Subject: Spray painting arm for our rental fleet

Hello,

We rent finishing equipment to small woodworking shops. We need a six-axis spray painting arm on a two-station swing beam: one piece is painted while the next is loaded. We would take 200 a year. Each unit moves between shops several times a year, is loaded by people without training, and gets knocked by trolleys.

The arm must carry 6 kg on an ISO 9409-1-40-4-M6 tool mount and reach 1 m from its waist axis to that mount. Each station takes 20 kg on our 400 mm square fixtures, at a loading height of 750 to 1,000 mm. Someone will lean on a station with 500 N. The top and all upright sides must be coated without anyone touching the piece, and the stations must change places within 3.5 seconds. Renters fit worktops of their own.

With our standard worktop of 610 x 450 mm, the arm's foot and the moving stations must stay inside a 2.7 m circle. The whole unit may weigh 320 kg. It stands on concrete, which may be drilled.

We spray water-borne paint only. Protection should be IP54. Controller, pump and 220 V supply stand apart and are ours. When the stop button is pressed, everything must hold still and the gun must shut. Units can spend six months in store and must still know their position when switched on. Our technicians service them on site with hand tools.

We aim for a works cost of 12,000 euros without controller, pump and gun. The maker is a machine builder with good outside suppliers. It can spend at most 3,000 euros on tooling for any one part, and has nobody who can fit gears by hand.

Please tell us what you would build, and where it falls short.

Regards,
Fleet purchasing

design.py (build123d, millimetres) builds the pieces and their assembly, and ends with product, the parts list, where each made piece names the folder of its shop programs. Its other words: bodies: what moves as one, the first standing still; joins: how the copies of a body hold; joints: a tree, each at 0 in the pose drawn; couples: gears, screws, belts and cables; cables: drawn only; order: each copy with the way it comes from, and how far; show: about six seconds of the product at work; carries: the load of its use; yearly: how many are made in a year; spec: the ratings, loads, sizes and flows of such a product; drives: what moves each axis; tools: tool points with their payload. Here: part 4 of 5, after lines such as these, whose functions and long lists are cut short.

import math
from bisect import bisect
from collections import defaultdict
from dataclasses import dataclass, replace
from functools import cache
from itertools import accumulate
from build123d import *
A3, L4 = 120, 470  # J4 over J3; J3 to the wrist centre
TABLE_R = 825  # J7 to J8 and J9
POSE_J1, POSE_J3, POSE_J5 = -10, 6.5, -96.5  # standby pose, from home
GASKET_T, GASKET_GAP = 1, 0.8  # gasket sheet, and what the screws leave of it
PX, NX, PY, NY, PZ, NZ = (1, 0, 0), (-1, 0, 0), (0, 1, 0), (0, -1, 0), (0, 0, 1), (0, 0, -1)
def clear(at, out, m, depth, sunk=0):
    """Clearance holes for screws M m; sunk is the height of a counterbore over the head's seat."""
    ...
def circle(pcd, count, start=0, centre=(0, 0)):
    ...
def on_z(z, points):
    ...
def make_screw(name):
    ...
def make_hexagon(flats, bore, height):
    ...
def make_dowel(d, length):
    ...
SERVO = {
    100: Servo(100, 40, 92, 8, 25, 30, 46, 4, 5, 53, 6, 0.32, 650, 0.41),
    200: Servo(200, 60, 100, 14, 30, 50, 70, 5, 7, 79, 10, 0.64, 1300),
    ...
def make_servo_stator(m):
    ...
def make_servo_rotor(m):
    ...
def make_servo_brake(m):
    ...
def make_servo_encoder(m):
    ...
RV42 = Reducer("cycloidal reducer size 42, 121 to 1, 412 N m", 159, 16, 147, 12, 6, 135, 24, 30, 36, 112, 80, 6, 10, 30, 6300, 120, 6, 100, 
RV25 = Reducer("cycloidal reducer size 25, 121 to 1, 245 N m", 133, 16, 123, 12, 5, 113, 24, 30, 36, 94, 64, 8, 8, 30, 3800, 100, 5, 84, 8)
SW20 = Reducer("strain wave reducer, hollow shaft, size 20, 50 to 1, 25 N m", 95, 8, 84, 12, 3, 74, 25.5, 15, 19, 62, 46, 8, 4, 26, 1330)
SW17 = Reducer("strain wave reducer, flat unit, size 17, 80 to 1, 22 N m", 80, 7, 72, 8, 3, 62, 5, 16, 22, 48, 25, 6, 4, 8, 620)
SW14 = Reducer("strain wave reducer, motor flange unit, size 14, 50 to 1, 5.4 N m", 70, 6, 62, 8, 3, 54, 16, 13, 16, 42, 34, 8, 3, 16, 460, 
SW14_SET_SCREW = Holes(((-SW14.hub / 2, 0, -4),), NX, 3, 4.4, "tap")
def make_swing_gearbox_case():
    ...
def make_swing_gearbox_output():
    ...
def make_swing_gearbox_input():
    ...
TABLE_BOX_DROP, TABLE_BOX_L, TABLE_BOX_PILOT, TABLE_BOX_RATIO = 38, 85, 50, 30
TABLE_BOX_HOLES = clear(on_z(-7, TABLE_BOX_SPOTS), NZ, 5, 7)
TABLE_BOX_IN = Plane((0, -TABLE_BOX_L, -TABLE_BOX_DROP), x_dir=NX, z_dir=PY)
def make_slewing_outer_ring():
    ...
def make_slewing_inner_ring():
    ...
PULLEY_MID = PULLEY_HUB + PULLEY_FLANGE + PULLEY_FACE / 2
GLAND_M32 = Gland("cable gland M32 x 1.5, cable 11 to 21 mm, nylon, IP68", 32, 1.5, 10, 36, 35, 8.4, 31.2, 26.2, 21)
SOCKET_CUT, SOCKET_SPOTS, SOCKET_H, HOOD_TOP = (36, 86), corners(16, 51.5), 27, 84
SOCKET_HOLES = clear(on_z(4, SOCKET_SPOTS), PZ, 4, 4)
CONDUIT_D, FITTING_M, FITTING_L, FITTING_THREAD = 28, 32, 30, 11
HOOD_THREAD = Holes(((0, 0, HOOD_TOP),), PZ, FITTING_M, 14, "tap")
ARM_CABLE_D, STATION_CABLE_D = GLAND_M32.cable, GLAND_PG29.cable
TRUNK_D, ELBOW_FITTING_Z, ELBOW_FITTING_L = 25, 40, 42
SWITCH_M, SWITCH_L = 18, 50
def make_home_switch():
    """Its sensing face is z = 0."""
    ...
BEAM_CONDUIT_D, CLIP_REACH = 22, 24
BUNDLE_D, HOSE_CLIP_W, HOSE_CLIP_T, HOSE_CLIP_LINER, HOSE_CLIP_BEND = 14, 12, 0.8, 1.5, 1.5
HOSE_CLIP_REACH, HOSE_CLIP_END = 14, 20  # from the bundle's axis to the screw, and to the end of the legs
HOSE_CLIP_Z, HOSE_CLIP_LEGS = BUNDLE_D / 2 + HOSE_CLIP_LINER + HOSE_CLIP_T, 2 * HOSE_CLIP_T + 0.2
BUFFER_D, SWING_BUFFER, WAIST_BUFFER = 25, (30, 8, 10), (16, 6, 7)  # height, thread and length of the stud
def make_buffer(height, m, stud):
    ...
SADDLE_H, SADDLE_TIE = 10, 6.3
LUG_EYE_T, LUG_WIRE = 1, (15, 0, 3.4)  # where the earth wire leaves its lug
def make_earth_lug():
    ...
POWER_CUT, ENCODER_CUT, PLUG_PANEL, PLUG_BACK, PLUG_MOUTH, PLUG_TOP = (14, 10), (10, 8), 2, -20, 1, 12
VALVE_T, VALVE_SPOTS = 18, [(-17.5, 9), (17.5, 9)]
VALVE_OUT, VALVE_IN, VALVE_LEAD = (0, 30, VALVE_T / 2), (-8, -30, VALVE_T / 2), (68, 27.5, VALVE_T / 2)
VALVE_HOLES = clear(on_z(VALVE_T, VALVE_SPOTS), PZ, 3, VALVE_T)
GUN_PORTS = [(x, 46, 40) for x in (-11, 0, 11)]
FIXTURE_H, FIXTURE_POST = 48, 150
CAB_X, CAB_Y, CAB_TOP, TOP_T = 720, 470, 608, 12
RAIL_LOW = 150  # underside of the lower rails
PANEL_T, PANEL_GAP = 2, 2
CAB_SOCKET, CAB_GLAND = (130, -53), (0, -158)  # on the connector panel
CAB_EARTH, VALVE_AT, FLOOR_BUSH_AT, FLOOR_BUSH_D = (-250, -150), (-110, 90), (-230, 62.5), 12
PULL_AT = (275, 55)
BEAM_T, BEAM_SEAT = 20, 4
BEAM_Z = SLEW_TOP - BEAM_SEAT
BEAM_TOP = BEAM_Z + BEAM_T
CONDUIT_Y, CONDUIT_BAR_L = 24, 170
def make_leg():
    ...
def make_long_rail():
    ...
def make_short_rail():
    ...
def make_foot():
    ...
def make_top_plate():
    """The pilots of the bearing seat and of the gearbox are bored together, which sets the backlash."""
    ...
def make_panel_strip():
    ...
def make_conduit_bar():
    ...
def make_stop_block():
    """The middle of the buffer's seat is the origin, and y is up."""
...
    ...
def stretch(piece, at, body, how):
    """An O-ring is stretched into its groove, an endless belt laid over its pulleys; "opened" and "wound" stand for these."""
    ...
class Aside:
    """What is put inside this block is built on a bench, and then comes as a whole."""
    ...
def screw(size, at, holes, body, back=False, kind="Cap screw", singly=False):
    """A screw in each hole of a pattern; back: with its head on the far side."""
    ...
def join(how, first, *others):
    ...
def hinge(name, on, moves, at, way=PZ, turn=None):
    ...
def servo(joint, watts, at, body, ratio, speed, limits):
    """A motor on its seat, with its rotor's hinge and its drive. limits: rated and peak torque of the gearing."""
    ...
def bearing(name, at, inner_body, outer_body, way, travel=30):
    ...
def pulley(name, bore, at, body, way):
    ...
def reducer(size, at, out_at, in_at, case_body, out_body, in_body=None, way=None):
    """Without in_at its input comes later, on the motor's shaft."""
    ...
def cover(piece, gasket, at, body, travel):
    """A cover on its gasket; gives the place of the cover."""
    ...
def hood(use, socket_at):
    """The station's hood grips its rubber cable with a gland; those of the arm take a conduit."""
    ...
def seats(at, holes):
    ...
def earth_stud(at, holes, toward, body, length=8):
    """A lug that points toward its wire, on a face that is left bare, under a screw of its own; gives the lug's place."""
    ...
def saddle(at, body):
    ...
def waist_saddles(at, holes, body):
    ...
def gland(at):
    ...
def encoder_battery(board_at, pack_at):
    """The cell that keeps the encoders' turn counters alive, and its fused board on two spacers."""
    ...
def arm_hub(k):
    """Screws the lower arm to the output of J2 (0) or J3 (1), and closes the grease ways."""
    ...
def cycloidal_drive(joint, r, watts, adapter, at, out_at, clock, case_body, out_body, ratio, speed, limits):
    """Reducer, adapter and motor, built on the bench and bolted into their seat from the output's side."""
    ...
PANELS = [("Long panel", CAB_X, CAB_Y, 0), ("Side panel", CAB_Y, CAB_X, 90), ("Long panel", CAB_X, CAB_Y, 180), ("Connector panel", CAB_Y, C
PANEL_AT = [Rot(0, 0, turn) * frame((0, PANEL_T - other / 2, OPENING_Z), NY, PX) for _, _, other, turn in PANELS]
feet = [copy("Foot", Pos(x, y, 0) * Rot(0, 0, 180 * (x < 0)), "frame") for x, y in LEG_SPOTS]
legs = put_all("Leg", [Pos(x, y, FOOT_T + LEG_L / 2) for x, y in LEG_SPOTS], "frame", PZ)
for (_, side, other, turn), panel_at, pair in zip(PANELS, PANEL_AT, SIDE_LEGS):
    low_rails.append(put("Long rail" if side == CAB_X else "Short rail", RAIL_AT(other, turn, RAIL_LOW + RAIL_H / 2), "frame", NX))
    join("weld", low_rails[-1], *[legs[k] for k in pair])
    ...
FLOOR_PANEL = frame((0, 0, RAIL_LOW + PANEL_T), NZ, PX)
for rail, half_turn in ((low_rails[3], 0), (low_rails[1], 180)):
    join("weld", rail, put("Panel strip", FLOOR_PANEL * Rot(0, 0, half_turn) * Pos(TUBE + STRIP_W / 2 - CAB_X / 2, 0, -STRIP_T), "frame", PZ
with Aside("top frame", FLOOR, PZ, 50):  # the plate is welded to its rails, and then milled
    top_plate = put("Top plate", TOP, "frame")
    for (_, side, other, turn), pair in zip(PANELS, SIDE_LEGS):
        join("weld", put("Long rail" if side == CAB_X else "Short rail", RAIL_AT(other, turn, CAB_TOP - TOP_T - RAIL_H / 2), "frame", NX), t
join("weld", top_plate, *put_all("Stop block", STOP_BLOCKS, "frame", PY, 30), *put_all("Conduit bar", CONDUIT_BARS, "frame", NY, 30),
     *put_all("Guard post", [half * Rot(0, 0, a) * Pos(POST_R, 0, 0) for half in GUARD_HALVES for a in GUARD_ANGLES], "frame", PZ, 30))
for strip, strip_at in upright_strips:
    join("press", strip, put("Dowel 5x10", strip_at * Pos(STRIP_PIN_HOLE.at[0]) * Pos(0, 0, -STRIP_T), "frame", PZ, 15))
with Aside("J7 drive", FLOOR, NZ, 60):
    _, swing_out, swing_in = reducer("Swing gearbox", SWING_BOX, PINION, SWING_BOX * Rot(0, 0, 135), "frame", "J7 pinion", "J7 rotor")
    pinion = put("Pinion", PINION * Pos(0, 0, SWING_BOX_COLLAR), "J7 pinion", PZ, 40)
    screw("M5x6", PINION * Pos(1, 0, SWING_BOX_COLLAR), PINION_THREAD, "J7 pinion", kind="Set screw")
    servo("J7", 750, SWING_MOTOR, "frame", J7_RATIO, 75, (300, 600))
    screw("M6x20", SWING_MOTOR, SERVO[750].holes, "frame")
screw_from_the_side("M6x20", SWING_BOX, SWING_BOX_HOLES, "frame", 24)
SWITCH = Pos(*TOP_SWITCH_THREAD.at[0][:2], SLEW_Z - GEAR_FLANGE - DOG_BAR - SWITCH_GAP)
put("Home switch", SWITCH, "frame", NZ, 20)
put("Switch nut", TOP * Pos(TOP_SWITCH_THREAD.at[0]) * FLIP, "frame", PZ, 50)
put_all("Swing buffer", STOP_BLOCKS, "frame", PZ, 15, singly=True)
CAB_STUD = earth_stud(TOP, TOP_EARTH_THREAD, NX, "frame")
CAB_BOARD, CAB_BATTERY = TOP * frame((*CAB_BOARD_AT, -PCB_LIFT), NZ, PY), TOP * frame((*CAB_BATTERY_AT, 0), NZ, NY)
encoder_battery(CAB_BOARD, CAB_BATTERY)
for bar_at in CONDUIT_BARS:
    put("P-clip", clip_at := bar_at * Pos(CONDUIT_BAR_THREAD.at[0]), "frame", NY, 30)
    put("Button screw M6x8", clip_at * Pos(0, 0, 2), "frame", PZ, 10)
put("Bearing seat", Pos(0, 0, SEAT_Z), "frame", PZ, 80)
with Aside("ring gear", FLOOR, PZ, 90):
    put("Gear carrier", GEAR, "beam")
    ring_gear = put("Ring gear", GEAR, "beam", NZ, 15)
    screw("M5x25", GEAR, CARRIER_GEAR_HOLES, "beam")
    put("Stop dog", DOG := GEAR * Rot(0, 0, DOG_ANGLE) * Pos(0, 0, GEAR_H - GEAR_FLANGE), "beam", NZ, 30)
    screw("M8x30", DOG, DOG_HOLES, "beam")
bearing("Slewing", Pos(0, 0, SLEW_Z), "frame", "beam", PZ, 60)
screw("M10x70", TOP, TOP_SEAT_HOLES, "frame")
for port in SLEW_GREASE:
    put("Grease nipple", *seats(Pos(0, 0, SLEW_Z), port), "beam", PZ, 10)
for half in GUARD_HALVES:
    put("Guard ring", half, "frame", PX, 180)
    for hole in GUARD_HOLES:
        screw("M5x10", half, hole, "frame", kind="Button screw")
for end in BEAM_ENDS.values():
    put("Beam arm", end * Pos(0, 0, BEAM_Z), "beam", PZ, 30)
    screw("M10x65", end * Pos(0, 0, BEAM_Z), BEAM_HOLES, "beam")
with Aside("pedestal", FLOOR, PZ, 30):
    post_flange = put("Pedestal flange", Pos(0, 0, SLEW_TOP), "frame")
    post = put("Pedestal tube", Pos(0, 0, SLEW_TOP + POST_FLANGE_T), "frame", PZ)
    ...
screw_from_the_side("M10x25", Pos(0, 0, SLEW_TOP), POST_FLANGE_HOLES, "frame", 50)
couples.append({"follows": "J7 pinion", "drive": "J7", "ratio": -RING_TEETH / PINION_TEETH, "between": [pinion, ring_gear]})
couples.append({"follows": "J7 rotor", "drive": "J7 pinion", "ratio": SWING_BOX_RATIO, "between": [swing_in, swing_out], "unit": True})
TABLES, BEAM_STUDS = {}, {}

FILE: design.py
for joint, (which, end) in zip(("J8", "J9"), BEAM_ENDS.items()):
    table, arm_at, box_at = f"{which} table", end * Pos(0, 0, BEAM_Z), end * Pos(0, TABLE_R, HOUSING_Z)
    lid_at, motor_at = end * Pos(0, BOX_MID, BEAM_TOP + WALL_H), box_at * Location(TABLE_BOX_IN)
    put_all("P-clip", [arm_at * Pos(x, y, BEAM_T) for x, y in CLIP_SPOTS], "beam", PZ, 30)
    screw("M6x12", arm_at, replace(BEAM_CLIP_THREADS, at=on_z(BEAM_T + 2, CLIP_SPOTS)), "beam", kind="Button screw")
    BEAM_STUDS[joint] = earth_stud(arm_at, BEAM_EARTH_THREAD, NY, "beam")
    with Aside(f"{which} end housing", FLOOR, PZ, 40):
        lid = put("Housing lid", lid_at, "beam")
        join("weld", lid, *put_all("Housing wall", [end * frame((x - WALL_T / 2, BOX_MID, BEAM_TOP), PX, PY) for x in (-WALL_X, WALL_X)], "beam", NY, 30))
        with Aside(f"{which} spindle", FLOOR, PZ, 70):
            housing = put("Spindle housing", box_at, "beam")
            join("press", housing, bearing("Spindle bearing", box_at * Pos(0, 0, LOW_BEARING), table, "beam", NZ)[1])
            put("Spindle spacer", box_at * Pos(0, 0, LOW_BEARING + SPINDLE_BEARING[2]), table, PZ, 55)
            join("press", housing, bearing("Spindle bearing", box_at * Pos(0, 0, HIGH_BEARING), table, "beam", PZ, 40)[1])
            join("press", housing, put("Spindle seal", box_at * Pos(0, 0, HOUSING_H) * FLIP, "beam", NZ, 20))
            put("Table spindle", box_at, table, PZ, 80)
            put("Spindle nut", box_at * Pos(0, 0, LOW_BEARING - SPINDLE_NUT_H), table, NZ, 20)
        screw("M5x20", lid_at, LID_HOLES, "beam")
        with Aside(f"{joint} drive", FLOOR, NZ, 60):
            _, table_out, table_in = reducer("Table gearbox", box_at, box_at, motor_at, "beam", table, f"{joint} rotor")
            servo(joint, 400, motor_at, "beam", TABLE_BOX_RATIO, 540, (40, 80))
            screw("M5x16", motor_at, SERVO[400].holes, "beam")
        screw("M5x16", box_at, TABLE_BOX_HOLES, "beam")
    screw("M5x30", arm_at, BEAM_WALL_HOLES, "beam")
    for sheet, cover_at in (("End cover", frame((0, BEAM_END - END_T, BEAM_TOP), PY, NX)), ("Cable cover", frame((0, BOX_START + END_T, BEAM_TOP), NY, PX))):
        put(sheet, end * cover_at, "beam", PZ, 20)
        screw("M4x10", end * cover_at, END_HOLES, "beam", kind="Button screw")
    cross_at = box_at * Pos(0, 0, SPINDLE_TOP)
    TABLES[which] = cross_at * Pos(0, 0, CROSS_T + BOARD_T)
    put("Table cross", cross_at, table, PZ, 20)
    screw("M8x25", cross_at, CROSS_HOLES, table, kind="Countersunk screw")
    put("Table board", cross_at * Pos(0, 0, CROSS_T), table, PZ, 20)
    screw("M6x35", cross_at * Pos(0, 0, CROSS_T), BOARD_HOLES, table, kind="Button screw")
    put_all("Washer M6", [cross_at * Pos(p) * FLIP for p in BOARD_SPOTS], table, PZ, 15, singly=True)
    put_all("Lock nut M6", [cross_at * Pos(p) * FLIP * Pos(0, 0, 1.6) for p in BOARD_SPOTS], table, PZ, 14, singly=True)
    hinge(joint, "beam", table, box_at * Pos(0, 0, (LOW_BEARING + HIGH_BEARING + SPINDLE_BEARING[2]) / 2))
    couples.append({"follows": f"{joint} rotor", "drive": joint, "ratio": TABLE_BOX_RATIO, "between": [table_in, table_out], "unit": True})

# ---------------------------------------------------------------- J1: base, turret disc and turret
CONNECTOR_PLATE = BASE * frame((0, BOX_BACK - GASKET_GAP, 0), NY, PX)
BOARD = CONNECTOR_PLATE * Pos(0, PCB_Z, -PCB_LIFT) * FLIP
BATTERY = CONNECTOR_PLATE * Pos(0, BATTERY_Z, 0) * FLIP
BASE_SOCKET_AT = {use: CONNECTOR_PLATE * Pos(*spot, COVER_PLATE_T) for use, spot in zip(("Signal", "Power"), BASE_SOCKETS)}
J1_AT = frame((0, 0, J1_SEAT), NZ, PX)
PLATE_DRAW = 120  # the connector plate and the motor plate of J4 come out so far on their leads

with Aside("waist", FLOOR, PZ, 30):
    join("glue", base := put("Base", BASE, "frame"), put("Waist seal", BASE * Pos(0, 0, BARREL_H), "frame", PZ, 20))
    join("press", base, put("Diamond pin 8x20", BASE * frame(BASE_J1_DOWEL.at[0], PZ, WAIST_DOWEL[0]) * Pos(0, 0, -10), "frame", PZ, 20))  # its lands lie across the radius: the pilot centres, the pin only clocks
    BASE_STUD = earth_stud(BASE, BASE_EARTH_THREAD, NY, "frame", 10)
    DECK_SADDLES = waist_saddles(BASE, BASE_SADDLE_THREADS, "frame")
    for piece, port in zip(("Waist grease nipple", "Grease plug"), BASE_GREASE_THREADS):
        put(piece, seats(BASE, port)[0], "frame", PZ, 15)
    screw("M8x10", BASE, BASE_MARK_THREAD, "frame")
    with Aside("turret", FLOOR, PZ, 110):
        join("snap", put("Turret disc", TURRET, "turret"), put("Snap bush 32", TURRET * Pos(DISC_CABLE_HOLE.at[0]) * Pos(0, 0, DISC_CABLE_HOLE.depth), "turret", PZ, 25))
        DISC_SADDLES = waist_saddles(TURRET, DISC_SADDLE_THREADS, "turret")
        DISC_STUD = earth_stud(TURRET, DISC_EARTH_THREAD, (9, 4, 0), "turret")
        cycloidal_drive("J1", RV42, 750, "Waist adapter", TURRET * J1_AT, BASE * J1_OUTPUT, 90, "turret", "frame", 121, 150, (412, 1029))
        put("Turret", TURRET, "turret", PZ, 110)
        screw("M8x25", TURRET, TURRET_HOLES, "turret")
        put("Stop lug", LUG := TURRET * frame((0, LUG_Y, DISC_Z), NY, PX), "turret", PZ, 20)
        screw("M8x20", LUG, STOP_LUG_HOLES, "turret")
    screw("M10x35", BASE, BASE_J1_HOLES, "frame")
    put("Stop post", STOP_POST := BASE * Pos(0, STOP_PAD_Y, 0), "frame", PY, 20)
    screw("M10x45", STOP_POST, STOP_POST_HOLES, "frame")
    put_all("Waist buffer", [STOP_POST * frame((way * STOP_NECK_W / 2, *STOP_POST_THREAD.at[0][1:]), (way, 0, 0), PY) for way in (1, -1)], "frame", PZ, 10, singly=True)
screw("M12x35", BASE, BASE_HOLES, "frame", singly=True)
put("Connector gasket", CONNECTOR_PLATE * Pos(0, 0, -(GASKET_GAP + GASKET_T) / 2), "frame", PZ, 20)
with Aside("connector plate", FLOOR, NY, PLATE_DRAW):
    put("Connector plate", CONNECTOR_PLATE, "frame")
    encoder_battery(BOARD, BATTERY)
    for use, socket_at in BASE_SOCKET_AT.items():
        put(f"{use} socket", socket_at, "frame", PZ, 20)
        screw("M4x10", socket_at, SOCKET_HOLES, "frame")
screw("M5x14", CONNECTOR_PLATE, COVER_PLATE_HOLES, "frame", kind="Countersunk screw")
for use, socket_at in BASE_SOCKET_AT.items():
    hood(use, socket_at)
hinge("J1", "frame", "turret", BASE * Pos(0, 0, J1_SEAT - RV42.flange), turn=(-165 - POSE_J1, 165 - POSE_J1))

# ---------------------------------------------------------------- J2: shoulder and lower arm
ARM = SHOULDER * frame((ARM_FACE, 0, 0), PX, PZ)
ARM_OUTPUTS = [ARM * Location(hub) * Pos(0, 0, JOINT_FACE - ARM_FACE) for hub in ARM_HUBS]
BARREL = frame((JOINT_FACE, 0, 0), PX, PY)
cycloidal_drive("J2", RV25, 1000, "Shoulder adapter", SHOULDER * BARREL, ARM_OUTPUTS[0], 0, "turret", "lower arm", 121, 150, (245, 612))
screw("M5x30", cover("Shoulder cover", "Cup gasket", SHOULDER * frame((SHOULDER_END, 0, 0), NX, NY), "turret", 70), cup_holes(SHOULDER_COVER_H), "turret")
put("Conduit fitting", TURRET * frame(TURRET_GLAND, PX, PY), "turret", PZ, 15)
with Aside("lower arm", ARM, PZ, 40):
    join("press", put("Lower arm", ARM, "lower arm"), *put_all("Dowel 8x20", [ARM * Pos(p) * Pos(0, 0, -10) for p in ARM_DOWELS.at], "lower arm", NZ, 30))
    ARM_STUD = earth_stud(ARM, ARM_EARTH_THREAD, NY, "lower arm")
arm_hub(0)
hinge("J2", "turret", "lower arm", SHOULDER * Pos(JOINT_FACE + RV25.flange, 0, 0), PX, (-95, 70))

# ---------------------------------------------------------------- J3 and J4: elbow housing
ROLL_SEAT = FOREARM * frame((0, ELBOW_NOSE, 0), PY, PX)
ROLL_SHAFT = FOREARM * frame((0, J4_INPUT_Y, 0), NY, PX)
REAR = ELBOW * frame((0, ELBOW_BACK, 0), NY, PX)
ROLL_SLIDE = REAR * Pos(*J4_MOTOR, -SLIDE_T)
ROLL_MOTOR = ROLL_SLIDE * Rot(0, 0, -90)
BRIDGE = REAR * Pos(0, A3, REAR_PLATE_T)
POWER_SOCKETS, ENCODER_SOCKETS = ([REAR * Pos(*p, REAR_PLATE_T) for p in spots] for spots in (POWER_SPOTS, ENCODER_SPOTS))
J4_RATIO, BELT_OVER_PLATE = 50 * J4_TEETH[1] / J4_TEETH[0], ELBOW_BACK - J4_BELT_Y
with Aside("elbow", ELBOW, NX, 30):
    join("press", put("Elbow housing", ELBOW, "elbow"), *put_all("Dowel 5x10", [REAR * Pos(*p, -5) for p in REAR_DOWEL_SPOTS], "elbow", PZ, 15))
    cycloidal_drive("J3", RV25, 400, "Elbow adapter", ELBOW * BARREL, ARM_OUTPUTS[1], 90, "elbow", "lower arm", -121, 200, (245, 612))
    screw("M5x30", cover("Elbow cover", "Cup gasket", ELBOW * frame((ELBOW_END, 0, 0), NX, NY), "elbow", 45), cup_holes(ELBOW_COVER_H), "elbow")
    put("Conduit fitting", ELBOW * frame(ELBOW_GLAND, PX, PY), "elbow", PZ, 15)
    with Aside("J4 reducer", ELBOW, PY, 210):
        _, roll_out, roll_in = reducer("Reducer 20", ROLL_SEAT, ROLL_SEAT, ROLL_SEAT, "elbow", "forearm", "J4 input")
        put("Roll shaft", ROLL_SHAFT, "J4 input", PZ, 20)
        screw("M3x10", ROLL_SHAFT, ROLL_SHAFT_HOLES, "J4 input")
    screw("M3x16", ROLL_SEAT, SW20.holes, "elbow")
    with Aside("J4 motor plate", ELBOW, NY, PLATE_DRAW):  # it is wired before it slides in
        roll_plate = put("Roll motor plate", REAR, "elbow")
        join("press", roll_plate, bearing("Roll bearing", REAR * Pos(0, A3, J4_BEARING_SEAT - J4_BEARING[2]), "J4 input", "elbow", NZ, 15)[1])
        with Aside("J4 motor", REAR, NZ, 40):
            servo("J4", 200, ROLL_MOTOR, "elbow", J4_RATIO, 254, (25, 56))
            put("Roll motor slide", ROLL_SLIDE, "elbow", PZ, 35)
            screw("M5x12", ROLL_MOTOR, SERVO[200].holes, "elbow")
            roll_driver = pulley("Pulley 30", 14, ROLL_MOTOR * Pos(0, 0, SLIDE_T + BELT_OVER_PLATE - PULLEY_MID), "J4 rotor", PZ)
        put_all("Washer M5", [REAR * Pos(*p, REAR_PLATE_T) for p in SLIDE_SPOTS], "elbow", PZ, 15)
        screw("M5x16", REAR, clear(on_z(REAR_PLATE_T + 1, SLIDE_SPOTS), PZ, 5, REAR_PLATE_T), "elbow")
        for socket in put_all("Wrist socket", POWER_SOCKETS, "elbow", PZ, 30) + put_all("Encoder socket", ENCODER_SOCKETS, "elbow", PZ, 30):
            join("snap", socket, roll_plate)
        ELBOW_STUD = earth_stud(REAR, REAR_PLATE_EARTH_THREAD, PY, "elbow")
        put("Shaft guard", REAR, "elbow", NZ, SHAFT_GUARD_L)
        screw("M3x10", REAR, SHAFT_GUARD_HOLES, "elbow")
    screw("M5x20", REAR, REAR_PLATE_OWN_HOLES, "elbow")
    put("Roll key", ROLL_SHAFT * Location(ROLL_KEY_SEAT), "J4 input", PZ, 10)
    roll_driven = pulley("Pulley 45", ROLL_D, REAR * Pos(0, A3, BELT_OVER_PLATE + PULLEY_MID) * FLIP, "J4 input", NZ)
    roll_belt = stretch("Roll belt", REAR * frame((*J4_MOTOR, BELT_OVER_PLATE), PZ, (-J4_MOTOR[0], A3 - J4_MOTOR[1], 0)), "elbow", "wound")
    put("Liner bridge", BRIDGE, "elbow", PZ, 30)
    screw("M4x25", BRIDGE, BRIDGE_HOLES, "elbow")
arm_hub(1)
TUBE_AT = FOREARM * frame((0, 0, 0), PY, PX)
with Aside("forearm tube", FOREARM, PY, 240):
    forearm_tube = put("Forearm tube", TUBE_AT, "forearm")
    join("glue", forearm_tube, put("Cable liner", TUBE_AT * Pos(0, 0, J4_OUT_Y + TUBE_FLOOR - LINER_L), "forearm", NZ, 30))
screw("M4x16", TUBE_AT, FOREARM_HOLES, "forearm", back=True)
hinge("J3", "lower arm", "elbow", ELBOW * Pos(JOINT_FACE + RV25.flange, 0, 0), PX, (-85 - POSE_J3, 75 - POSE_J3))
hinge("J4", "elbow", "forearm", ROLL_SEAT * Pos(0, 0, SW20.flange), turn=(-180, 180))
hinge("J4 input", "elbow", "J4 input", ROLL_SEAT * Pos(0, 0, -SW20.flange))
couples.append({"follows": "J4 input", "drive": "J4", "ratio": -50, "between": [roll_in, roll_out], "unit": True})
couples.append({"follows": "J4 rotor", "drive": "J4 input", "between": [roll_driver, roll_driven], "belt": roll_belt})

# ---------------------------------------------------------------- J5 and J6: wrist
BEND_SEAT = frame((CHEEK + SW17.flange, 0, 0), NX, PY)
CHEEK_AT = FOREARM * frame((CHEEK, L4, 0), PX, PY)
PIVOT = FOREARM * frame((-CHEEK, L4, 0), PX, PY)
BEND_MOTOR = FOREARM * frame((CHEEK, J5_MOTOR_Y, 0), PX, PY)
TWIST_SEAT = WRIST * frame((0, BODY_FRONT, 0), PY, PX)
TWIST_MOTOR = TWIST_SEAT * Pos(0, 0, -SW14.depth) * Rot(0, 0, 90)
GUIDE, TRAY = (link * frame((-CHEEK, 0, 0), NX, NY) for link in (WRIST, FOREARM * Pos(0, L4, 0)))
J5_PULLEY_Z = SW17.flange + SW17.depth + 0.5
with Aside("wrist", FOREARM, PY, 40):
    put("Wrist housing", FOREARM, "forearm")
    step([wrist_body := copy("Wrist body", WRIST, "wrist")], FOREARM, PY, 110)
    bend_at = FOREARM * Pos(0, L4, 0) * BEND_SEAT
    _, bend_out, bend_in = reducer("Reducer 17", bend_at, WRIST * BEND_SEAT, bend_at, "forearm", "wrist", "J5 input", NZ)
    screw("M3x16", bend_at, SW17.holes, "forearm", back=True)
    screw("M4x12", WRIST, BODY_J5_HOLES, "wrist", back=True)
    with Aside("J6 drive", WRIST, PY, 120):  # its encoder is plugged in on the bench, its power through the open cheek
        _, twist_out = reducer("Reducer 14", TWIST_SEAT, TWIST_SEAT, None, "wrist", "tool")
        with Aside("J6 motor", TWIST_SEAT, NZ, 40):
            servo("J6", 100, TWIST_MOTOR, "wrist", 50, 342, (5.4, 18))
            twist_in = put("Reducer 14 input", TWIST_SEAT * Rot(0, 0, 90), "J6 rotor", PZ, 30)
            screw("M3x4", TWIST_SEAT * Rot(0, 0, 90), SW14_SET_SCREW, "J6 rotor", kind="Set screw")
        screw("M4x12", TWIST_MOTOR, SERVO[100].holes, "wrist")
    screw("M3x12", TWIST_SEAT, SW14.holes, "wrist")
    put("Cable guide", GUIDE, "wrist", PZ, 35)
    put(f"Set screw M4x{GUIDE_SCREW_L}", seats(WRIST, BODY_GUIDE_THREAD)[0] * Pos(0, 0, -GUIDE_SCREW_SUNK), "wrist", PZ, 20)
    with Aside("pivot", FOREARM, NX, 50):
        pivot = put("Wrist pivot", PIVOT, "forearm")
        join("press", pivot, bearing("Pivot bearing", PIVOT * Pos(0, 0, PIVOT_SHOULDER), "forearm", "wrist", PZ, 15)[0])
        join("glue", pivot, put("Coil tray", TRAY, "forearm", PZ, 15))
    screw("M4x12", PIVOT, PIVOT_HOLES, "forearm")
    WRIST_SADDLE = saddle(TRAY * Pos(WRIST_SADDLE_R, 0, 0) * Rot(0, 0, COIL_END), "forearm")
    WRIST_STUD = earth_stud(FOREARM, WRIST_EARTH_THREAD, PY, "forearm")
    with Aside("J5 motor", FOREARM, PX, 105):
        servo("J5", 100, BEND_MOTOR, "forearm", 80, 270, (22, 43))
        put("Bend motor plate", BEND_MOTOR, "forearm", PZ, 30)
        screw("M4x10", BEND_MOTOR, SERVO[100].holes, "forearm")
    screw("M4x12", BEND_MOTOR, BEND_PLATE_SEATS, "forearm")
    bend_driver = pulley("Pulley 24", 8, BEND_MOTOR * Pos(0, 0, J5_PULLEY_Z), "J5 rotor", PZ)
    bend_driven = pulley("Pulley 24", 8, CHEEK_AT * Pos(0, 0, J5_PULLEY_Z), "J5 input", PZ)
    bend_belt = stretch("Bend belt", BEND_MOTOR * Pos(0, 0, J5_PULLEY_Z + PULLEY_MID), "forearm", "wound")
    for way in (1, -1):
        screw("M4x16", cover("Wrist cover", "Wrist gasket", FOREARM * frame((way * CHEEK, 0, 0), (way, 0, 0), PY), "forearm", 35), WRIST_COVER_HOLES, "forearm")
for neck_hole in NECK_HOLES:
    screw("M5x14", FOREARM, neck_hole, "forearm", kind="Countersunk screw")
# The wrist's cables now come out of the liner: they get their plugs, and the elbow is closed
put_all("Wrist plug", POWER_SOCKETS, "elbow", PZ, 15)
put_all("Encoder plug", ENCODER_SOCKETS, "elbow", PZ, 15)
screw("M5x35", cover("Rear cover", "Rear gasket", REAR * Pos(0, 0, REAR_PLATE_T), "elbow", 30), REAR_COVER_HOLES, "elbow")
with Aside("tool flange", TOOL, PZ, 15):
    join("press", put("Tool flange", TOOL, "tool"), put("Dowel 6x16", TOOL * Pos(TOOL_DOWEL.at[0]) * Pos(0, 0, -7), "tool", PZ, 15))
screw("M3x16", TOOL, TOOL_HOLES, "tool")
put("Gun bracket", TOOL, "tool", PZ, 20)
screw("M6x20", TOOL, BRACKET_HOLES, "tool")
put("Spray gun", GUN := TOOL * Pos(0, 0, GUN_Z), "tool", NX, 50)
screw("M5x18", TOOL, BRACKET_GUN_HOLES, "tool")
GUN_STUD = earth_stud(TOOL, BRACKET_EARTH_THREAD, (0, 2, 1), "tool")
HOSE_CLIP = TOOL * frame(BRACKET_CLIP_THREAD.at[0], PX, NZ) * Pos(-HOSE_CLIP_REACH, 0, 0)
step([copy(f"Hose clip {part}", HOSE_CLIP, "tool") for part in ("band", "liner")], HOSE_CLIP, PZ, 15)
put("Button screw M5x10", HOSE_CLIP * Pos(HOSE_CLIP_REACH, 0, HOSE_CLIP_LEGS), "tool", PZ, 12)
hinge("J5", "forearm", "wrist", WRIST, PX, (-115 - POSE_J5, 115 - POSE_J5))
hinge("J5 input", "forearm", "J5 input", CHEEK_AT)
hinge("J6", "wrist", "tool", TWIST_SEAT * Pos(0, 0, SW14.flange), turn=(-360, 360))
couples.append({"follows": "J5 input", "drive": "J5", "ratio": -80, "between": [bend_in, bend_out], "unit": True})
couples.append({"follows": "J5 rotor", "drive": "J5 input", "between": [bend_driver, bend_driven], "belt": bend_belt})
couples.append({"follows": "J6 rotor", "drive": "J6", "ratio": -50, "between": [twist_in, twist_out], "unit": True})

# ---------------------------------------------------------------- panels, and the work on the near table
STATION_SOCKET, ARM_GLAND = [PANEL_AT[3] * Pos(*spot, PANEL_T) for spot in (CAB_SOCKET, CAB_GLAND)]
for k, ((panel, side, _, _), panel_at) in enumerate(zip(PANELS, PANEL_AT)):
    with Aside(f"panel {k + 1}", panel_at, PZ, 30):
        sheet = put(panel, panel_at, "frame")
        if panel == "Long panel":
            join("snap", put("Panel pull", panel_at * Pos(*PULL_AT, PANEL_T), "frame", PZ, 20), sheet)
        if panel == "Connector panel":
            put("Connector socket", STATION_SOCKET, "frame", PZ, 20)
            screw("M4x10", STATION_SOCKET, SOCKET_HOLES, "frame")
            put_all("Nut M4", [STATION_SOCKET * Pos(*p, -PANEL_T) * FLIP for p in SOCKET_SPOTS], "frame", PZ, 10)
            gland(ARM_GLAND)
    screw("M5x8", panel_at, panel_holes(side), "frame", kind="Button screw")
hood("Connector", STATION_SOCKET)
with Aside("floor panel", FLOOR_PANEL, PZ, 30):
    join("snap", put("Floor panel", FLOOR_PANEL, "frame"), put("Snap bush 12", FLOOR_PANEL * Pos(FLOOR_BUSH_AT) * FLIP, "frame", PZ, 15))
    gland(FLOOR_PANEL * Pos(0, 0, PANEL_T))
    put("Trigger valve", VALVE := FLOOR_PANEL * Pos(*VALVE_AT, PANEL_T) * Rot(0, 0, 180), "frame", PZ, 20)
    screw("M3x25", VALVE, VALVE_HOLES, "frame")
    put_all("Nut M3", [VALVE * Pos(*p, -PANEL_T) * FLIP for p in VALVE_SPOTS], "frame", PZ, 10)
screw("M5x8", FLOOR_PANEL, panel_holes(CAB_X), "frame", kind="Button screw")
WORK = Pos(0, -TABLE_R, TABLES["near"].position.Z)
fixture = put("Work fixture", WORK * Pos(35, -15, 0) * Rot(0, 0, 6), "near table", PZ, 30)
join("rests", fixture, "Table board-2")
join("rests", put("Knife block", WORK * Pos(22, 0, FIXTURE_POST), "near table", PZ, 30), fixture)


# ================================================================ cables and hoses
def through(body, at, *points):
    """Points of a way, on one body; a fourth item is the direction there."""
    return [[body, point(at, p[:3])] + ([heading(at, p[3])] if len(p) > 3 else []) for p in points]


def bent(radius, *runs):
    """A way of straights and bends through corner points."""
    corners = [(p[0], Vector(p[1])) for run in runs for p in run]
    ways = [(b - a).normalized() for (_, a), (_, b) in zip(corners, corners[1:])]
    spots = [(*corners[0], ways[0])]
    for (body, corner), u, v in zip(corners[1:], ways, ways[1:]):
        half = math.radians(u.get_angle(v)) / 2
        cut, across = radius * math.tan(half), (v - u).normalized()
        spots += [(body, corner - u * cut, u), (body, corner + across * (radius / math.cos(half) - radius), (u + v).normalized()), (body, corner + v * cut, v)]
    spots.append((*corners[-1], ways[-1]))
    spots = [spot for spot, after in zip(spots, spots[1:]) if (after[1] - spot[1]).length > 1] + spots[-1:]
    return [[body, point(FLOOR, p), heading(FLOOR, way)] for body, p, way in spots]


def cable(d, finish, *runs):
    return {"d": d, "finish": finish, "through": [p for run in runs for p in run]}


def plug(joint, which, side, lead, aside=(0, 0, 0)):
    """The last two corners of a lead to a motor's power or encoder plug; side is the face that it enters, aside how far off its middle."""
    m, at, body = motors[joint]
    if which == "power":
        middle, half = -m.power_at * m.length, Vector(0.15 * m.frame, m.plug / 2, 0.1 * m.length)
    else:
        middle, half = -0.91 * m.length, Vector(0.12 * m.frame, m.plug / 2, 0.09 * m.length - 2)
    face = Vector(0, (m.frame + m.plug) / 2, middle) + Vector(side) * abs(half.dot(Vector(side))) + Vector(aside)
    return through(body, at, tuple(face + Vector(side) * lead), tuple(face))


def terminal(socket_at, x, y, lead):
    """The first two corners of a lead from a socket's insert."""
    return through("frame", socket_at, (x, y, -8), (x, y, -8 - lead))


def stud(body, at, lead):
    """The last two corners of a wire to an earth lug."""
    return through(body, at, (LUG_WIRE[0] + lead, *LUG_WIRE[1:]), LUG_WIRE)


def trough(side, r, a, z, way=1):
    """A point of the cable trough, a degrees from the back, with the direction there."""
    t = math.radians(a)
    return side * r * math.sin(t), -r * math.cos(t), z, (way * side * math.cos(t), way * math.sin(t), 0)


WAIST_BEND, WAIST_LIFT = 144, 4.6  # the loops' bends lie so far round with J1 at home; middle of the band over its support
ON_DECK, HANG_BACK, HANG_FRONT, HANG_Z = DECK[1] + SADDLE_H + WAIST_LIFT, -199, -140, BOX_ROOM[1] + 6


def service_loop(socket_at, spot, d, side, r, lane):
    """From a socket's insert down to the floor of the connector box and up to a saddle on the deck: slack for the plate to come out by PLATE_DRAW, wired, when the cell is changed."""
    x, y, z = point(BASE.inverse() * socket_at, (*spot, -8))
    *end, way = trough(side, r, DECK_SADDLE_ANGLE - 8, ON_DECK)
    mouth = Vector(end) - Vector(way) * (30 - 0.4 * lane)
    return bent(3 * d, through("frame", BASE, (x, y, z), (x, HANG_BACK, z), (x, HANG_BACK, HANG_Z), (side * lane, HANG_FRONT, HANG_Z), (side * lane, HANG_FRONT, ON_DECK), tuple(mouth), end))


def waist_loop(socket_at, spot, d, side, r, lane):
    """From a socket to a saddle on the deck, along the deck, over in a rolling bend, and back under the turret disc to a saddle there."""
    low, high, bend, end = DECK[1] + WAIST_LIFT + 0.5, DISC_Z - WAIST_LIFT - 0.5, WAIST_BEND + side * POSE_J1 / 2, DISC_SADDLE_ANGLE + side * POSE_J1
    on_disc, radius = DISC_Z - SADDLE_H - WAIST_LIFT, (high - low) / 2
    out = [trough(side, r, DECK_SADDLE_ANGLE + 8, ON_DECK), *[trough(side, r, a, low) for a in (82, 112, bend)]]
    turn = (*trough(side, r, bend + math.degrees(radius / r), low + radius)[:3], PZ)
    back = [trough(side, r, a, high, -1) for a in (bend, end + 42)] + [trough(side, r, a, on_disc, -1) for a in (end + 8, end - 8)]
    return service_loop(socket_at, spot, d, side, r, lane) + through("frame", BASE, *out, turn) + through("turret", BASE, *back)


def waist_rise(side, r, x, y):
    """From the saddle up through the turret disc."""
    return through("turret", TURRET, trough(side, r, 23, DISC_Z - 22, -1), (x, y, DISC_Z + 8, PZ))


def tie(body, at, a, b, r, axis, d=2):
    a, b = Vector(a), Vector(b)
    u = (b - a).normalized()
    v = Vector(axis).cross(u).normalized()
    ring = [(a + v * r, -u), (a - u * r, -v), (a - v * r, u), (b - v * r, u), (b + u * r, v), (b + v * r, -u), (a + v * r, -u)]
    return cable(d, "white plastic", through(body, at, *[(*p, tuple(way)) for p, way in ring]))


def saddle_tie(body, at, half, low, top):
    """Through a saddle at the height low, and over the cables on it."""
    return tie(body, at, (-half, 0, (low + top) / 2), (half, 0, (low + top) / 2), (top - low) / 2, PY, 1.5)


def hose_tie(way, k, r):
    """Round a bundle, at one point of its way."""
    at = Location(Plane(way[k][1], z_dir=Vector(way[k + 1][1]) - Vector(way[k - 1][1])))
    return tie(way[k][0], at, (-0.5, 0, 0), (0.5, 0, 0), r, PZ)


def lashing(body, at, middle, d, hose, axis):
    a, b, big, small = Vector(middle), Vector(hose), d / 2 + 1, BUNDLE_D / 2 + 1
    u = (b - a).normalized()
    v = Vector(axis).cross(u).normalized()
    touch = math.acos((big - small) / (b - a).length)
    arcs = [(b, small, k * touch) for k in (-1, 0, 1)] + [(a, big, touch + (math.pi - touch) * k / 2) for k in range(5)]
    ring = [(*(centre + (u * math.cos(t) + v * math.sin(t)) * r), tuple(v * math.cos(t) - u * math.sin(t))) for centre, r, t in arcs]
    return cable(2, "white plastic", through(body, at, *ring, ring[0]))


POWER, SIGNAL, CONDUIT, HOSE = "orange rubber", "green rubber", "black plastic", "#e4e4ea plastic"
EARTH = "#9acd32 rubber"
BASE_SIGNAL, BASE_POWER = BASE_SOCKET_AT.values()
SOCKET_Y, SOCKET_Z, GLAND_Z, SPLIT_X = STATION_SOCKET.position.Y, STATION_SOCKET.position.Z, ARM_GLAND.position.Z, -300

# Floor cables from the controller: one plugs into the station's socket, gripped and sealed by the gland of its hood; the arm's goes in through a gland in the panel
HOOD_X = STATION_SOCKET.position.X - HOOD_TOP
cables = [
    cable(STATION_CABLE_D, "black rubber", bent(76, through("frame", Pos(0, SOCKET_Y, 0), (HOOD_X + HOOD_THREAD.depth + 10, 0, SOCKET_Z), (-590, 0, SOCKET_Z), (-520, 10, 90), (-450, 110, 13), (-440, 650, 13)))),
    cable(ARM_CABLE_D, "black rubber", bent(66, through("frame", FLOOR, (SPLIT_X, 0, GLAND_Z), (-480, 0, GLAND_Z), (-500, 40, 11), (-470, 520, 11)))),
]

# The arm's cable is split into a power and a signal conduit, which rise through the pedestal to the base; the three are drawn end to end.
for hood_at, x, run in ((BASE_POWER, 24, [(SPLIT_X, 13, GLAND_Z), (-160, 90, GLAND_Z), (24, 120, GLAND_Z), (24, 10, 340)]), (BASE_SIGNAL, -24, [(SPLIT_X, -13, GLAND_Z), (-24, 10, GLAND_Z)])):
    mouth = point(hood_at, (0, -ELBOW_FITTING_L + 16, HOOD_TOP + ELBOW_FITTING_Z))
    cables.append(cable(TRUNK_D, CONDUIT, bent(76, through("frame", FLOOR, *run, (x, 10, 790), (x, -110, 792), (mouth[0], mouth[1], 842), mouth))))

# J7 motor and home switch; earth wires of cabinet and base
cables += [
    cable(7, POWER, bent(25, terminal(STATION_SOCKET, -10, 32, 60), plug("J7", "power", PY, 60))),
    cable(5, SIGNAL, bent(20, terminal(STATION_SOCKET, 0, 30, 60), plug("J7", "encoder", PY, 40))),
    cable(4, "grey rubber", bent(20, terminal(STATION_SOCKET, 10, 33, 30), through("frame", FLOOR, (-300, -140, 517)), through("frame", SWITCH, (0, 0, -95.5), (0, 0, -SWITCH_L - 6)))),
    cable(3.5, EARTH, bent(12, terminal(STATION_SOCKET, 14, -36, 16), through("frame", FLOOR, (-325, -170, 330)), stud("frame", CAB_STUD, 35))),
    cable(3.5, EARTH, bent(11, terminal(BASE_POWER, -14, -24, 12), through("frame", BASE, (0, -190, 60), (0, -190, HANG_Z), (0, -65, HANG_Z), (30, -65, HANG_Z), (30, -106, HANG_Z)), stud("frame", BASE_STUD, 14))),
]

# J8 and J9: a conduit up the pedestal, clipped under the top plate; a free loop 705 long, of which the swing takes 630; and along each arm of the beam
for joint, end, lane, run in (("J8", BEAM_ENDS["far"], -20, [(-200, 110, 290), (0, 140, 290), (0, CONDUIT_Y, 440)]), ("J9", BEAM_ENDS["near"], 10, [(0, -CONDUIT_Y, 360)])):
    inside = bent(67, terminal(STATION_SOCKET, 0, lane, 80), through("frame", FLOOR, *run), through("frame", end, (0, CONDUIT_Y, 758), (-36, 92, 760)))
    loop = through("frame", end, (-75, 120, 758), (-150, 133, 756), (-236, 164, 768))
    loop += through("beam", end, (-280, 238, 774), (-246, 304, 760), (-160, 314, 736), (-68, 305, 720, PX), (-20, 325, 718), (0, 373, 717.2, PY), (0, 520, 717.2, PY), (0, 603, 717.2, PY))
    cables += [
        cable(BEAM_CONDUIT_D, CONDUIT, inside[:-1], loop),
        cable(6, POWER, bent(18, through("beam", end, (5, 603, 719), (16, 612, 726), (38, 614, 775)), plug(joint, "power", NX, 25))),
        cable(5, SIGNAL, bent(15, through("beam", end, (-5, 603, 720), (-14, 611, 728), (-33, 613, 752)), plug(joint, "encoder", PX, 25))),
        cable(3, EARTH, bent(9, through("beam", end, (2, 603, 711), (2, 614, 711), (48, 618, BEAM_TOP + LUG_WIRE[2])), stud("beam", BEAM_STUDS[joint], 1)[1:])),
    ]

# Base and turret: J1, J2 and the trunk of J3 to J6, power on one side and signal on the other. Each side is laced into a band
cables += [
    cable(9, POWER, waist_loop(BASE_POWER, (-10, 14), 9, 1, 91, 10), waist_rise(1, 91, 5, -97), bent(28, through("turret", TURRET, (5, -97, 214), (5, -97, 250), (14, -62, 268), (54, -32, 274), (62, 3, 272), (92, 4, 270)))),
    cable(7, POWER, waist_loop(BASE_POWER, (0, 14), 7, 1, 99.2, 19), waist_rise(1, 99.2, 6, -106), bent(21, through("turret", TURRET, (6, -106, 214), (4, -104, 270), (-10, -60, 270), (-50, -38, 252)), plug("J1", "power", PX, 22)[1:])),
    cable(7, POWER, waist_loop(BASE_POWER, (10, 14), 7, 1, 106.4, 26.5), waist_rise(1, 106.4, 0, -113),
          bent(21, through("turret", TURRET, (0, -113, 214), (0, -112, 274), (10, -56, 274), (12, -50, 328), (2, 20, 358), (0, 55, 396)), plug("J2", "power", PZ, 32))),
    cable(8, SIGNAL, waist_loop(BASE_SIGNAL, (10, 14), 8, -1, 94.5, 10), waist_rise(-1, 94.5, -4, -93), bent(25, through("turret", TURRET, (-4, -93, 214), (-4, -93, 242), (10, -60, 256), (54, -34, 262), (62, -5, 266), (92, -5, 268)))),
    cable(5, SIGNAL, waist_loop(BASE_SIGNAL, (0, 14), 5, -1, 101.2, 19), waist_rise(-1, 101.2, -10, -101), bent(16, through("turret", TURRET, (-10, -101, 214), (-10, -101, 260), (-14, -56, 262), (-46, -36, 304)), plug("J1", "encoder", PX, 22)[1:])),
    cable(5, SIGNAL, waist_loop(BASE_SIGNAL, (-10, 14), 5, -1, 106.4, 26.5), waist_rise(-1, 106.4, -8, -109),
          bent(16, through("turret", TURRET, (-8, -109, 214), (-8, -109, 276), (-6, -54, 276), (-6, -50, 335), (-12, 20, 354), (-16, 54, 394), (-36, 72, 394), (-74, 73, 394)), plug("J2", "encoder", PZ, 10, (-5, 0, 0)))),
    cable(3, EARTH, waist_loop(BASE_POWER, (15, 30), 3, 1, 111.2, 33), through("turret", DISC_STUD, (*LUG_WIRE, NX))),
]
for body, saddles in (("frame", DECK_SADDLES), ("turret", DISC_SADDLES)):
    cables += [saddle_tie(body, at, half, SADDLE_TIE, SADDLE_H + WAIST_LIFT + 5.3) for at, half in zip(saddles, (9.5, 7.5))]
for side, inner, outer in ((1, 91, 109), (-1, 94, 105)):
    for body, a, z in (("frame", 112, DECK[1] + WAIST_LIFT + 0.5), ("turret", DISC_SADDLE_ANGLE + side * POSE_J1 + 42, DISC_Z - WAIST_LIFT - 0.5)):
        cables.append(tie(body, BASE, trough(side, inner, a, z)[:3], trough(side, outer, a, z)[:3], WAIST_LIFT, trough(side, inner, a, z)[3], 1))

# Conduit from the turret through the lower arm to the elbow. It leaves level, over the waist stop and the connector box, and its loop for J2 falls only outside the circle of the box's corners
cables.append(cable(CONDUIT_D, CONDUIT, through("turret", TURRET, (*TURRET_GLAND, PX), (122, 0, 270, PX), (155, -6, 268), (230, -51, 244), (279, -45, 217), (311, -4, 194), (311, 55, 190)),
                    through("lower arm", TURRET, (276, 108, 215), (237, 126, 278), (206, 108, 351), (160, 93, 397), (132, 90, 435), (120, 90, 490), (120, 90, 640), (132, 90, 691), (164, 86, 738), (184, 88, 805)),
                    through("elbow", ELBOW, (160, 0, 106), (98, 2, 136, NX), (ELBOW_GLAND[0], 2, 136, NX))))

# Elbow: J3 and J4, the earth core of the trunk to its stud, and the wrist's four sockets. Each lead that ends on the motor plate has a service loop, which lies on or beside the shaft's guard
fitting = lambda u, v, x: through("elbow", ELBOW, (ELBOW_GLAND[0], 2 + u, 136 + v), (x, 2 + u, 136 + v))


def to_socket(socket_at, u, v, side, ahead):
    """From the fitting forward along the wall at x = side, across at y = ahead, and back to a socket."""
    x, y, z = point(ELBOW.inverse() * socket_at, (0, 0, PLUG_BACK))
    return fitting(u, v, side) + through("elbow", ELBOW, (side, ahead, z), (x, ahead, z), (x, y, z))


cables += [
    cable(6, POWER, bent(18, fitting(-3, -8, 40), through("elbow", ELBOW, (38, -28, 80), (16, -42, 32)), plug("J3", "power", PZ, 22))),
    cable(5, SIGNAL, bent(15, fitting(-8, -3, 34), through("elbow", ELBOW, (31, -38, 70), (20, -40, 32), (-50, -38, 24), (-81, -35, 26)), plug("J3", "encoder", PX, 20)[1:])),
    cable(5, POWER, bent(15, fitting(4, -9, 41), through("elbow", ELBOW, (41, 68, 135), (39, 68, 102), (34, 14, 102)), plug("J4", "power", NX, 17))),
    cable(5, SIGNAL, bent(15, fitting(5, -3, 30), through("elbow", ELBOW, (29, 68, 133), (26, 68, 100)), plug("J4", "encoder", NX, 17))),
    cable(3, EARTH, bent(9, fitting(-10, 3, 36), through("elbow", ELBOW, (20, -8, 145), (-36, -8, 145), (-36, -42, 145), (28, -42, 145), (30, -50, 125)), stud("elbow", ELBOW_STUD, 10))),
    *[cable(4.5, POWER, bent(13.5, to_socket(at, *way))) for at, way in zip(POWER_SOCKETS, ((-3, 9, 38, 62), (2, 9, 43, 67)))],
    *[cable(4, SIGNAL, bent(12, to_socket(at, *way))) for at, way in zip(ENCODER_SOCKETS, ((1, 3, 40, 62), (6, 3, 44, 67)))],
]


# Wrist: J5 and J6 each have a power cable and a screened encoder cable. They are threaded with their contacts crimped, and the plugs' housings go on afterwards.
# They twist between a tie on the liner's bridge and one round the motor of J5; the plugs come off to change the belt of J4
def to_wrist(socket_at, x, z, lane, out, straight=150):
    """From a plug through the liner at x, z, and in one of four lanes under the motor of J5 out of the idle cheek."""
    over, under, turn, y = BRIDGE_REST + 2.3, -SERVO[100].frame / 2 - 2.4, 4 + 4.5 * lane, J5_MOTOR_Y + 4.5 * (lane - 1.5)
    return (through("elbow", socket_at, (0, 0, PLUG_TOP), (0, 0, over)) + through("elbow", BRIDGE, (x, z, over))
            + through("forearm", FOREARM, (x, straight, z), (turn, 280, under), (turn, y, under), (out, y, under)))


COIL_LOW, COIL_HIGH = SADDLE_H + 2.4, 19  # middle of the lower cable, in the outer turn and where it enters the guide
ON_SADDLE = -CHEEK - COIL_LOW


def through_coil(radius, before, side, lift, after):
    """Over the saddle, one and a half turns inward, and down the guide; lift is the height over the lower cable. It is tied at both ends, 430 apart.
    Like a clock spring it only bends: as J5 rises to the end of its range it winds up to two turns."""
    inner, sweep, steps = COIL_BEND * (1 + math.sqrt(2)), COIL_END + 720 + POSE_J5 - 45, 12
    spiral = []
    for share in (k / steps for k in range(steps + 1)):
        t, r = math.radians(COIL_END - sweep * share), COIL_R + (inner - COIL_R) * share
        spiral += through("forearm" if share < 0.5 else "wrist", TRAY, (r * math.cos(t), r * math.sin(t), COIL_LOW + (COIL_HIGH - COIL_LOW) * share + lift, (math.sin(t), -math.cos(t), 0)))
    inward = through("wrist", GUIDE, *on_z(COIL_HIGH + lift, [(2 * COIL_BEND, COIL_BEND), (2 * COIL_BEND, 0), (-lift, 0)]))
    return bent(radius, before, through("forearm", WRIST_SADDLE, (side, 28 - side, COIL_LOW), (side, -11, COIL_LOW))) + spiral + bent(radius, inward, after)


cables += [
    cable(4, SIGNAL, bent(12, to_wrist(ENCODER_SOCKETS[1], -4.2, 1.6, 0, -68), through("forearm", FOREARM, (-68, J5_MOTOR_Y, 23)), plug("J5", "encoder", NZ, 5)[1:])),
    cable(4.5, POWER, bent(13.5, to_wrist(POWER_SOCKETS[1], -2.3, -2.4, 1, -68), through("forearm", FOREARM, (-68, J5_MOTOR_Y + 8, 23), (-22, J5_MOTOR_Y + 8, 23)), plug("J5", "power", NZ, 8, (3, 0, 0)))),
    cable(4, SIGNAL, through_coil(12, to_wrist(ENCODER_SOCKETS[0], 4.2, 1.6, 2, ON_SADDLE - 4.5, 190), -2.3, 0, plug("J6", "encoder", PZ, 31.4))),
    cable(4.5, POWER, through_coil(COIL_BEND, to_wrist(POWER_SOCKETS[0], 2.3, -2.4, 3, ON_SADDLE), 2.3, 4.5, plug("J6", "power", PY, 10, (0, 0, -3.8))[1:])),
    cable(2, EARTH, bent(6, plug("J5", "power", NX, 11)[::-1], stud("forearm", WRIST_STUD, 8))),
    saddle_tie("elbow", BRIDGE * Pos(0, BRIDGE_TIE_Y, 0), 8.5, BRIDGE_TIE_Z, BRIDGE_REST + 5.3),
    saddle_tie("forearm", WRIST_SADDLE, 6, SADDLE_TIE, SADDLE_H + 5.4),
    tie("wrist", GUIDE, (-1.8, 0, GUIDE_TIE_Z), (-6.5, 0, GUIDE_TIE_Z), 4.5, PZ, 1.5),
    cable(1.5, "white plastic", bent(4.5, through("forearm", BEND_MOTOR * Pos(0, 0, -68), (0, 26, 0), (21, 26, 0), (21, -25.5, 0), (-21, -25.5, 0), (-21, 21, 0), (0, 26, 0)))),
]

# Battery to its board, and the board to the encoder pairs in the signal socket
cables.append(cable(2.5, "red rubber", bent(8, through("frame", BATTERY, (-20, 9.5, 10), (-20, 30, 10), (-2, 40, 20), (-2, 110, 20)), through("frame", BOARD, (*PCB_IN, 18), (*PCB_IN, PCB_T)))))
for k, spot in enumerate(PCB_OUT):
    cables.append(cable(2, "red rubber", bent(6, through("frame", BOARD, (*spot, PCB_T), (*spot, 18)), terminal(BASE_SIGNAL, 12.5 - 5 * k, 33, 14)[::-1])))

# The same in the cabinet, to the encoder pairs of J7 to J9 in the station's socket
cables.append(cable(2.5, "red rubber", bent(8, through("frame", CAB_BATTERY, (-20, 9.5, 10), (-20, 25, 10)), through("frame", CAB_BOARD, (*PCB_IN, 18), (*PCB_IN, PCB_T)))))
for k, spot in enumerate(PCB_OUT[:3]):
    cables.append(cable(2, "red rubber", bent(6, through("frame", CAB_BOARD, (*spot, PCB_T), (*spot, 18)), terminal(STATION_SOCKET, 5 - 10 * k, 37, 14)[::-1])))

# Paint, atomising air and pilot air: one wrapped bundle from the pump to a clip on the gun's bracket, then three short tubes that move with the gun.
# Its loop for J1 stands off from the base, and is tied to the conduit above the waist stop and outside its circle.
# From the tie at the elbow's fitting to the clip it is 1040 long, and slides in a tie round the forearm. That takes all of J4 and J5; with a gun fitted the paths keep J6 within half a turn each way.
# Through the cabinet the bundle runs in a closed duct, which drains under the floor panel. The paint is water-borne: the robot is not purged, and not for solvent lacquer.
DUCT_D, DUCT_FOOT = 20, RAIL_LOW - GLAND_M32.height - 8
duct = bent(60, through("frame", FLOOR, (0, 0, DUCT_FOOT), (0, 0, 803), (2, -70, 806)))[:-1]
FOREARM_TIE, BUNDLE_END = ((TUBE_D + BUNDLE_D) / 2 + 2, 222, 0), -12
bundle = (duct[-1:] + through("frame", FLOOR, (8, -140, 820), (52, -232, 832), (98, -340, 791), (160, -392, 767), (233, -395, 766), (278, -354, 792), (277, -308, 850), (245, -273, 912), (204, -244, 972), (162, -213, 1033))
          + through("turret", TURRET, (175, -138, 232), (178, -89, 265), (203, -60, 273), (235, -43, 266), (281, -20, 226), (300, 30, 205))
          + through("lower arm", TURRET, (296, 84, 231), (272, 105, 297), (232, 97, 357), (202, 92, 420), (181, 90, 511), (176, 90, 650), (185, 69, 721), (186, 66, 796))
          + through("elbow", FOREARM, (179, -25, -30), (141, -12, 24), (92, 38, 43), (44, 87, 65))
          + through("forearm", FOREARM, (19, 141, 86), (22, 175, 77), (*FOREARM_TIE, tuple(Vector(0, 1, -1).normalized())), (81, 260, -53), (134, 251, -101))
          + through("wrist", GUN, (180, 232, -3), (185, 260, 78), (104, 255, 117))
          + through("tool", GUN, (36, 201, 73), (34, 113, 56)) + through("tool", HOSE_CLIP, (0, 14, HOSE_CLIP_Z, NY), (0, BUNDLE_END, HOSE_CLIP_Z, NY)))
cables += [cable(BUNDLE_D, HOSE, bent(50, through("frame", FLOOR, (-120, 520, 8), (-40, 150, 8), (0, 0, 45), (0, 0, DUCT_FOOT)))), cable(DUCT_D, CONDUIT, duct), cable(BUNDLE_D, HOSE, bundle)]
cables += [hose_tie(bundle, k, 7.5) for k in (2, 5, 7, 9, 10, 12, 15, 19, 21, 22)]

# The trigger valve lets air into the pilot tube. An earth wire joins the bundle beside it, and ends on the lower arm and at the gun
BUSH = FLOOR_PANEL * Pos(FLOOR_BUSH_AT)
cables += [
    cable(6, HOSE, bent(20, through("frame", VALVE, VALVE_IN, (VALVE_IN[0], -70, VALVE_IN[2])), through("frame", FLOOR, (-100, -150, 70), (-80, 90, 30), (-52, 200, 8)))),
    cable(6, HOSE, bent(20, through("frame", VALVE, VALVE_OUT, (VALVE_OUT[0], 70, VALVE_OUT[2])), through("frame", FLOOR, (-70, -10, 62), (0, 0, 58), (0, 0, 95)))),
    cable(4, "grey rubber", bent(12, terminal(STATION_SOCKET, -12, -34, 20), through("frame", FLOOR, (-320, -100, 250)), through("frame", BUSH, (-1, 0, -40), (-1, 0, PANEL_T + VALVE_LEAD[2])), through("frame", VALVE, VALVE_LEAD))),
    cable(2, EARTH, bent(8, terminal(STATION_SOCKET, 6, -37, 26), through("frame", FLOOR, (-312, -110, 254)), through("frame", BUSH, (2, 3, -45), (2, 3, 50)), through("frame", FLOOR, (-12, -6, 75), (0, 0, 100)))),
    cable(2, EARTH, bent(6, through("lower arm", TURRET, (202, 92, 420), (185, 112, 408)), stud("lower arm", ARM_STUD, 7))),
    cable(2, EARTH, bent(6, through("tool", HOSE_CLIP, (5, BUNDLE_END, HOSE_CLIP_Z), (5, BUNDLE_END - 3, HOSE_CLIP_Z)), stud("tool", GUN_STUD, 3))),
]
for (x, y, z), (u, v), (ahead, under) in zip(GUN_PORTS, circle(7.2, 3, 60), ((-31, 72), (-24, 66), (-14, 66))):  # the tubes turn back under the gun
    x0, y0, z0 = point(GUN.inverse() * HOSE_CLIP, (u, BUNDLE_END, HOSE_CLIP_Z + v))
    cables.append(cable(6, HOSE, bent(18, through("tool", GUN, (x0, y0, z0), (x0, ahead, z0), (x, ahead, under), (x, y, under), (x, y, z)))))
cables += [
    lashing("turret", TURRET, (208, -41, 253), CONDUIT_D + 4, (203, -60, 273), (5, 0, -1)),
    lashing("turret", TURRET, (315, 30, 189), CONDUIT_D, (300, 30, 205), PY),
    lashing("lower arm", TURRET, (160, 93, 397), CONDUIT_D + 1, (202, 92, 420), (-1, 0, 2)),
    lashing("lower arm", TURRET, (153, 87, 721), CONDUIT_D + 4, (185, 69, 721), PZ),
    lashing("lower arm", TURRET, (183, 88, 796), CONDUIT_D, (186, 66, 796), PZ),
    lashing("elbow", FOREARM, (133, 1, 7), CONDUIT_D, (141, -12, 24), (-2, 0, 1)),
    lashing("forearm", FOREARM, (0, FOREARM_TIE[1], 0), TUBE_D, FOREARM_TIE, PY),
]


def copies(piece, shape):
    return [place * shape for place in places[piece]]


def screws(piece):
    return copies(piece, make_screw(piece))


if __name__ == "__main__":
    assembly = Compound(children=[
        *copies("Foot", make_foot()),  # Foot
        *copies("Leg", make_leg()),  # Leg
        *copies("Long rail", make_long_rail()),  # Long rail
        *copies("Panel strip", make_panel_strip()),  # Panel strip
        *copies("Short rail", make_short_rail()),  # Short rail
        *copies("Top plate", make_top_plate()),  # Top plate
        *copies("Stop block", make_stop_block()),  # Stop block
        *copies("Conduit bar", make_conduit_bar()),  # Conduit bar
        *copies("Guard post", make_guard_post()),  # Guard post
        *copies("Dowel 5x10", make_dowel(5, 10)),  # Dowel 5x10
        *copies("Guard ring", make_guard_ring()),  # Guard ring
        *screws("Button screw M5x10"),  # Button screw M5x10
        *copies("Swing gearbox case", make_swing_gearbox_case()),  # Swing gearbox case
        *copies("Swing gearbox output", make_swing_gearbox_output()),  # Swing gearbox output
        *copies("Swing gearbox input", make_swing_gearbox_input()),  # Swing gearbox input
        *copies("Pinion", make_pinion()),  # Pinion
        *screws("Set screw M5x6"),  # Set screw M5x6
        *copies("Servo 750 W stator", make_servo_stator(SERVO[750])),  # Servo 750 W stator
        *copies("Servo 750 W rotor", make_servo_rotor(SERVO[750])),  # Servo 750 W rotor
        *copies("Servo 750 W brake", make_servo_brake(SERVO[750])),  # Servo 750 W brake
        *copies("Servo 750 W encoder", make_servo_encoder(SERVO[750])),  # Servo 750 W encoder
        *screws("Cap screw M6x20"),  # Cap screw M6x20
        *copies("Home switch", make_home_switch()),  # Home switch
        *copies("Switch nut", make_hexagon(24, SWITCH_M, 4)),  # Switch nut
        *copies("Swing buffer", make_buffer(*SWING_BUFFER)),  # Swing buffer
        *screws("Button screw M6x8"),  # Button screw M6x8
        *screws("Cap screw M10x25"),  # Cap screw M10x25
        *copies("Earth lug", make_earth_lug()),  # Earth lug
        *screws("Cap screw M5x8"),  # Cap screw M5x8
        *copies("Bearing seat", make_bearing_seat()),  # Bearing seat
        *copies("Gear carrier", make_gear_carrier()),  # Gear carrier
        *copies("Ring gear", make_ring_gear()),  # Ring gear
        *screws("Cap screw M5x25"),  # Cap screw M5x25
        *copies("Stop dog", make_stop_dog()),  # Stop dog
        *screws("Cap screw M8x25"),  # Cap screw M8x25
        *copies("Slewing inner ring", make_slewing_inner_ring()),  # Slewing inner ring
        *copies("Slewing outer ring", make_slewing_outer_ring()),  # Slewing outer ring
        *screws("Cap screw M10x65"),  # Cap screw M10x65
        *screws("Cap screw M10x70"),  # Cap screw M10x70
        *copies("Beam arm", make_beam_arm()),  # Beam arm
        *copies("Pedestal flange", make_pedestal_flange()),  # Pedestal flange
        *copies("Pedestal tube", make_pedestal_tube()),  # Pedestal tube
        *copies("Robot plate", make_robot_plate()),  # Robot plate
        *copies("Cable hanger", make_cable_hanger()),  # Cable hanger
        *copies("Dowel 8x20", make_dowel(8, 20)),  # Dowel 8x20
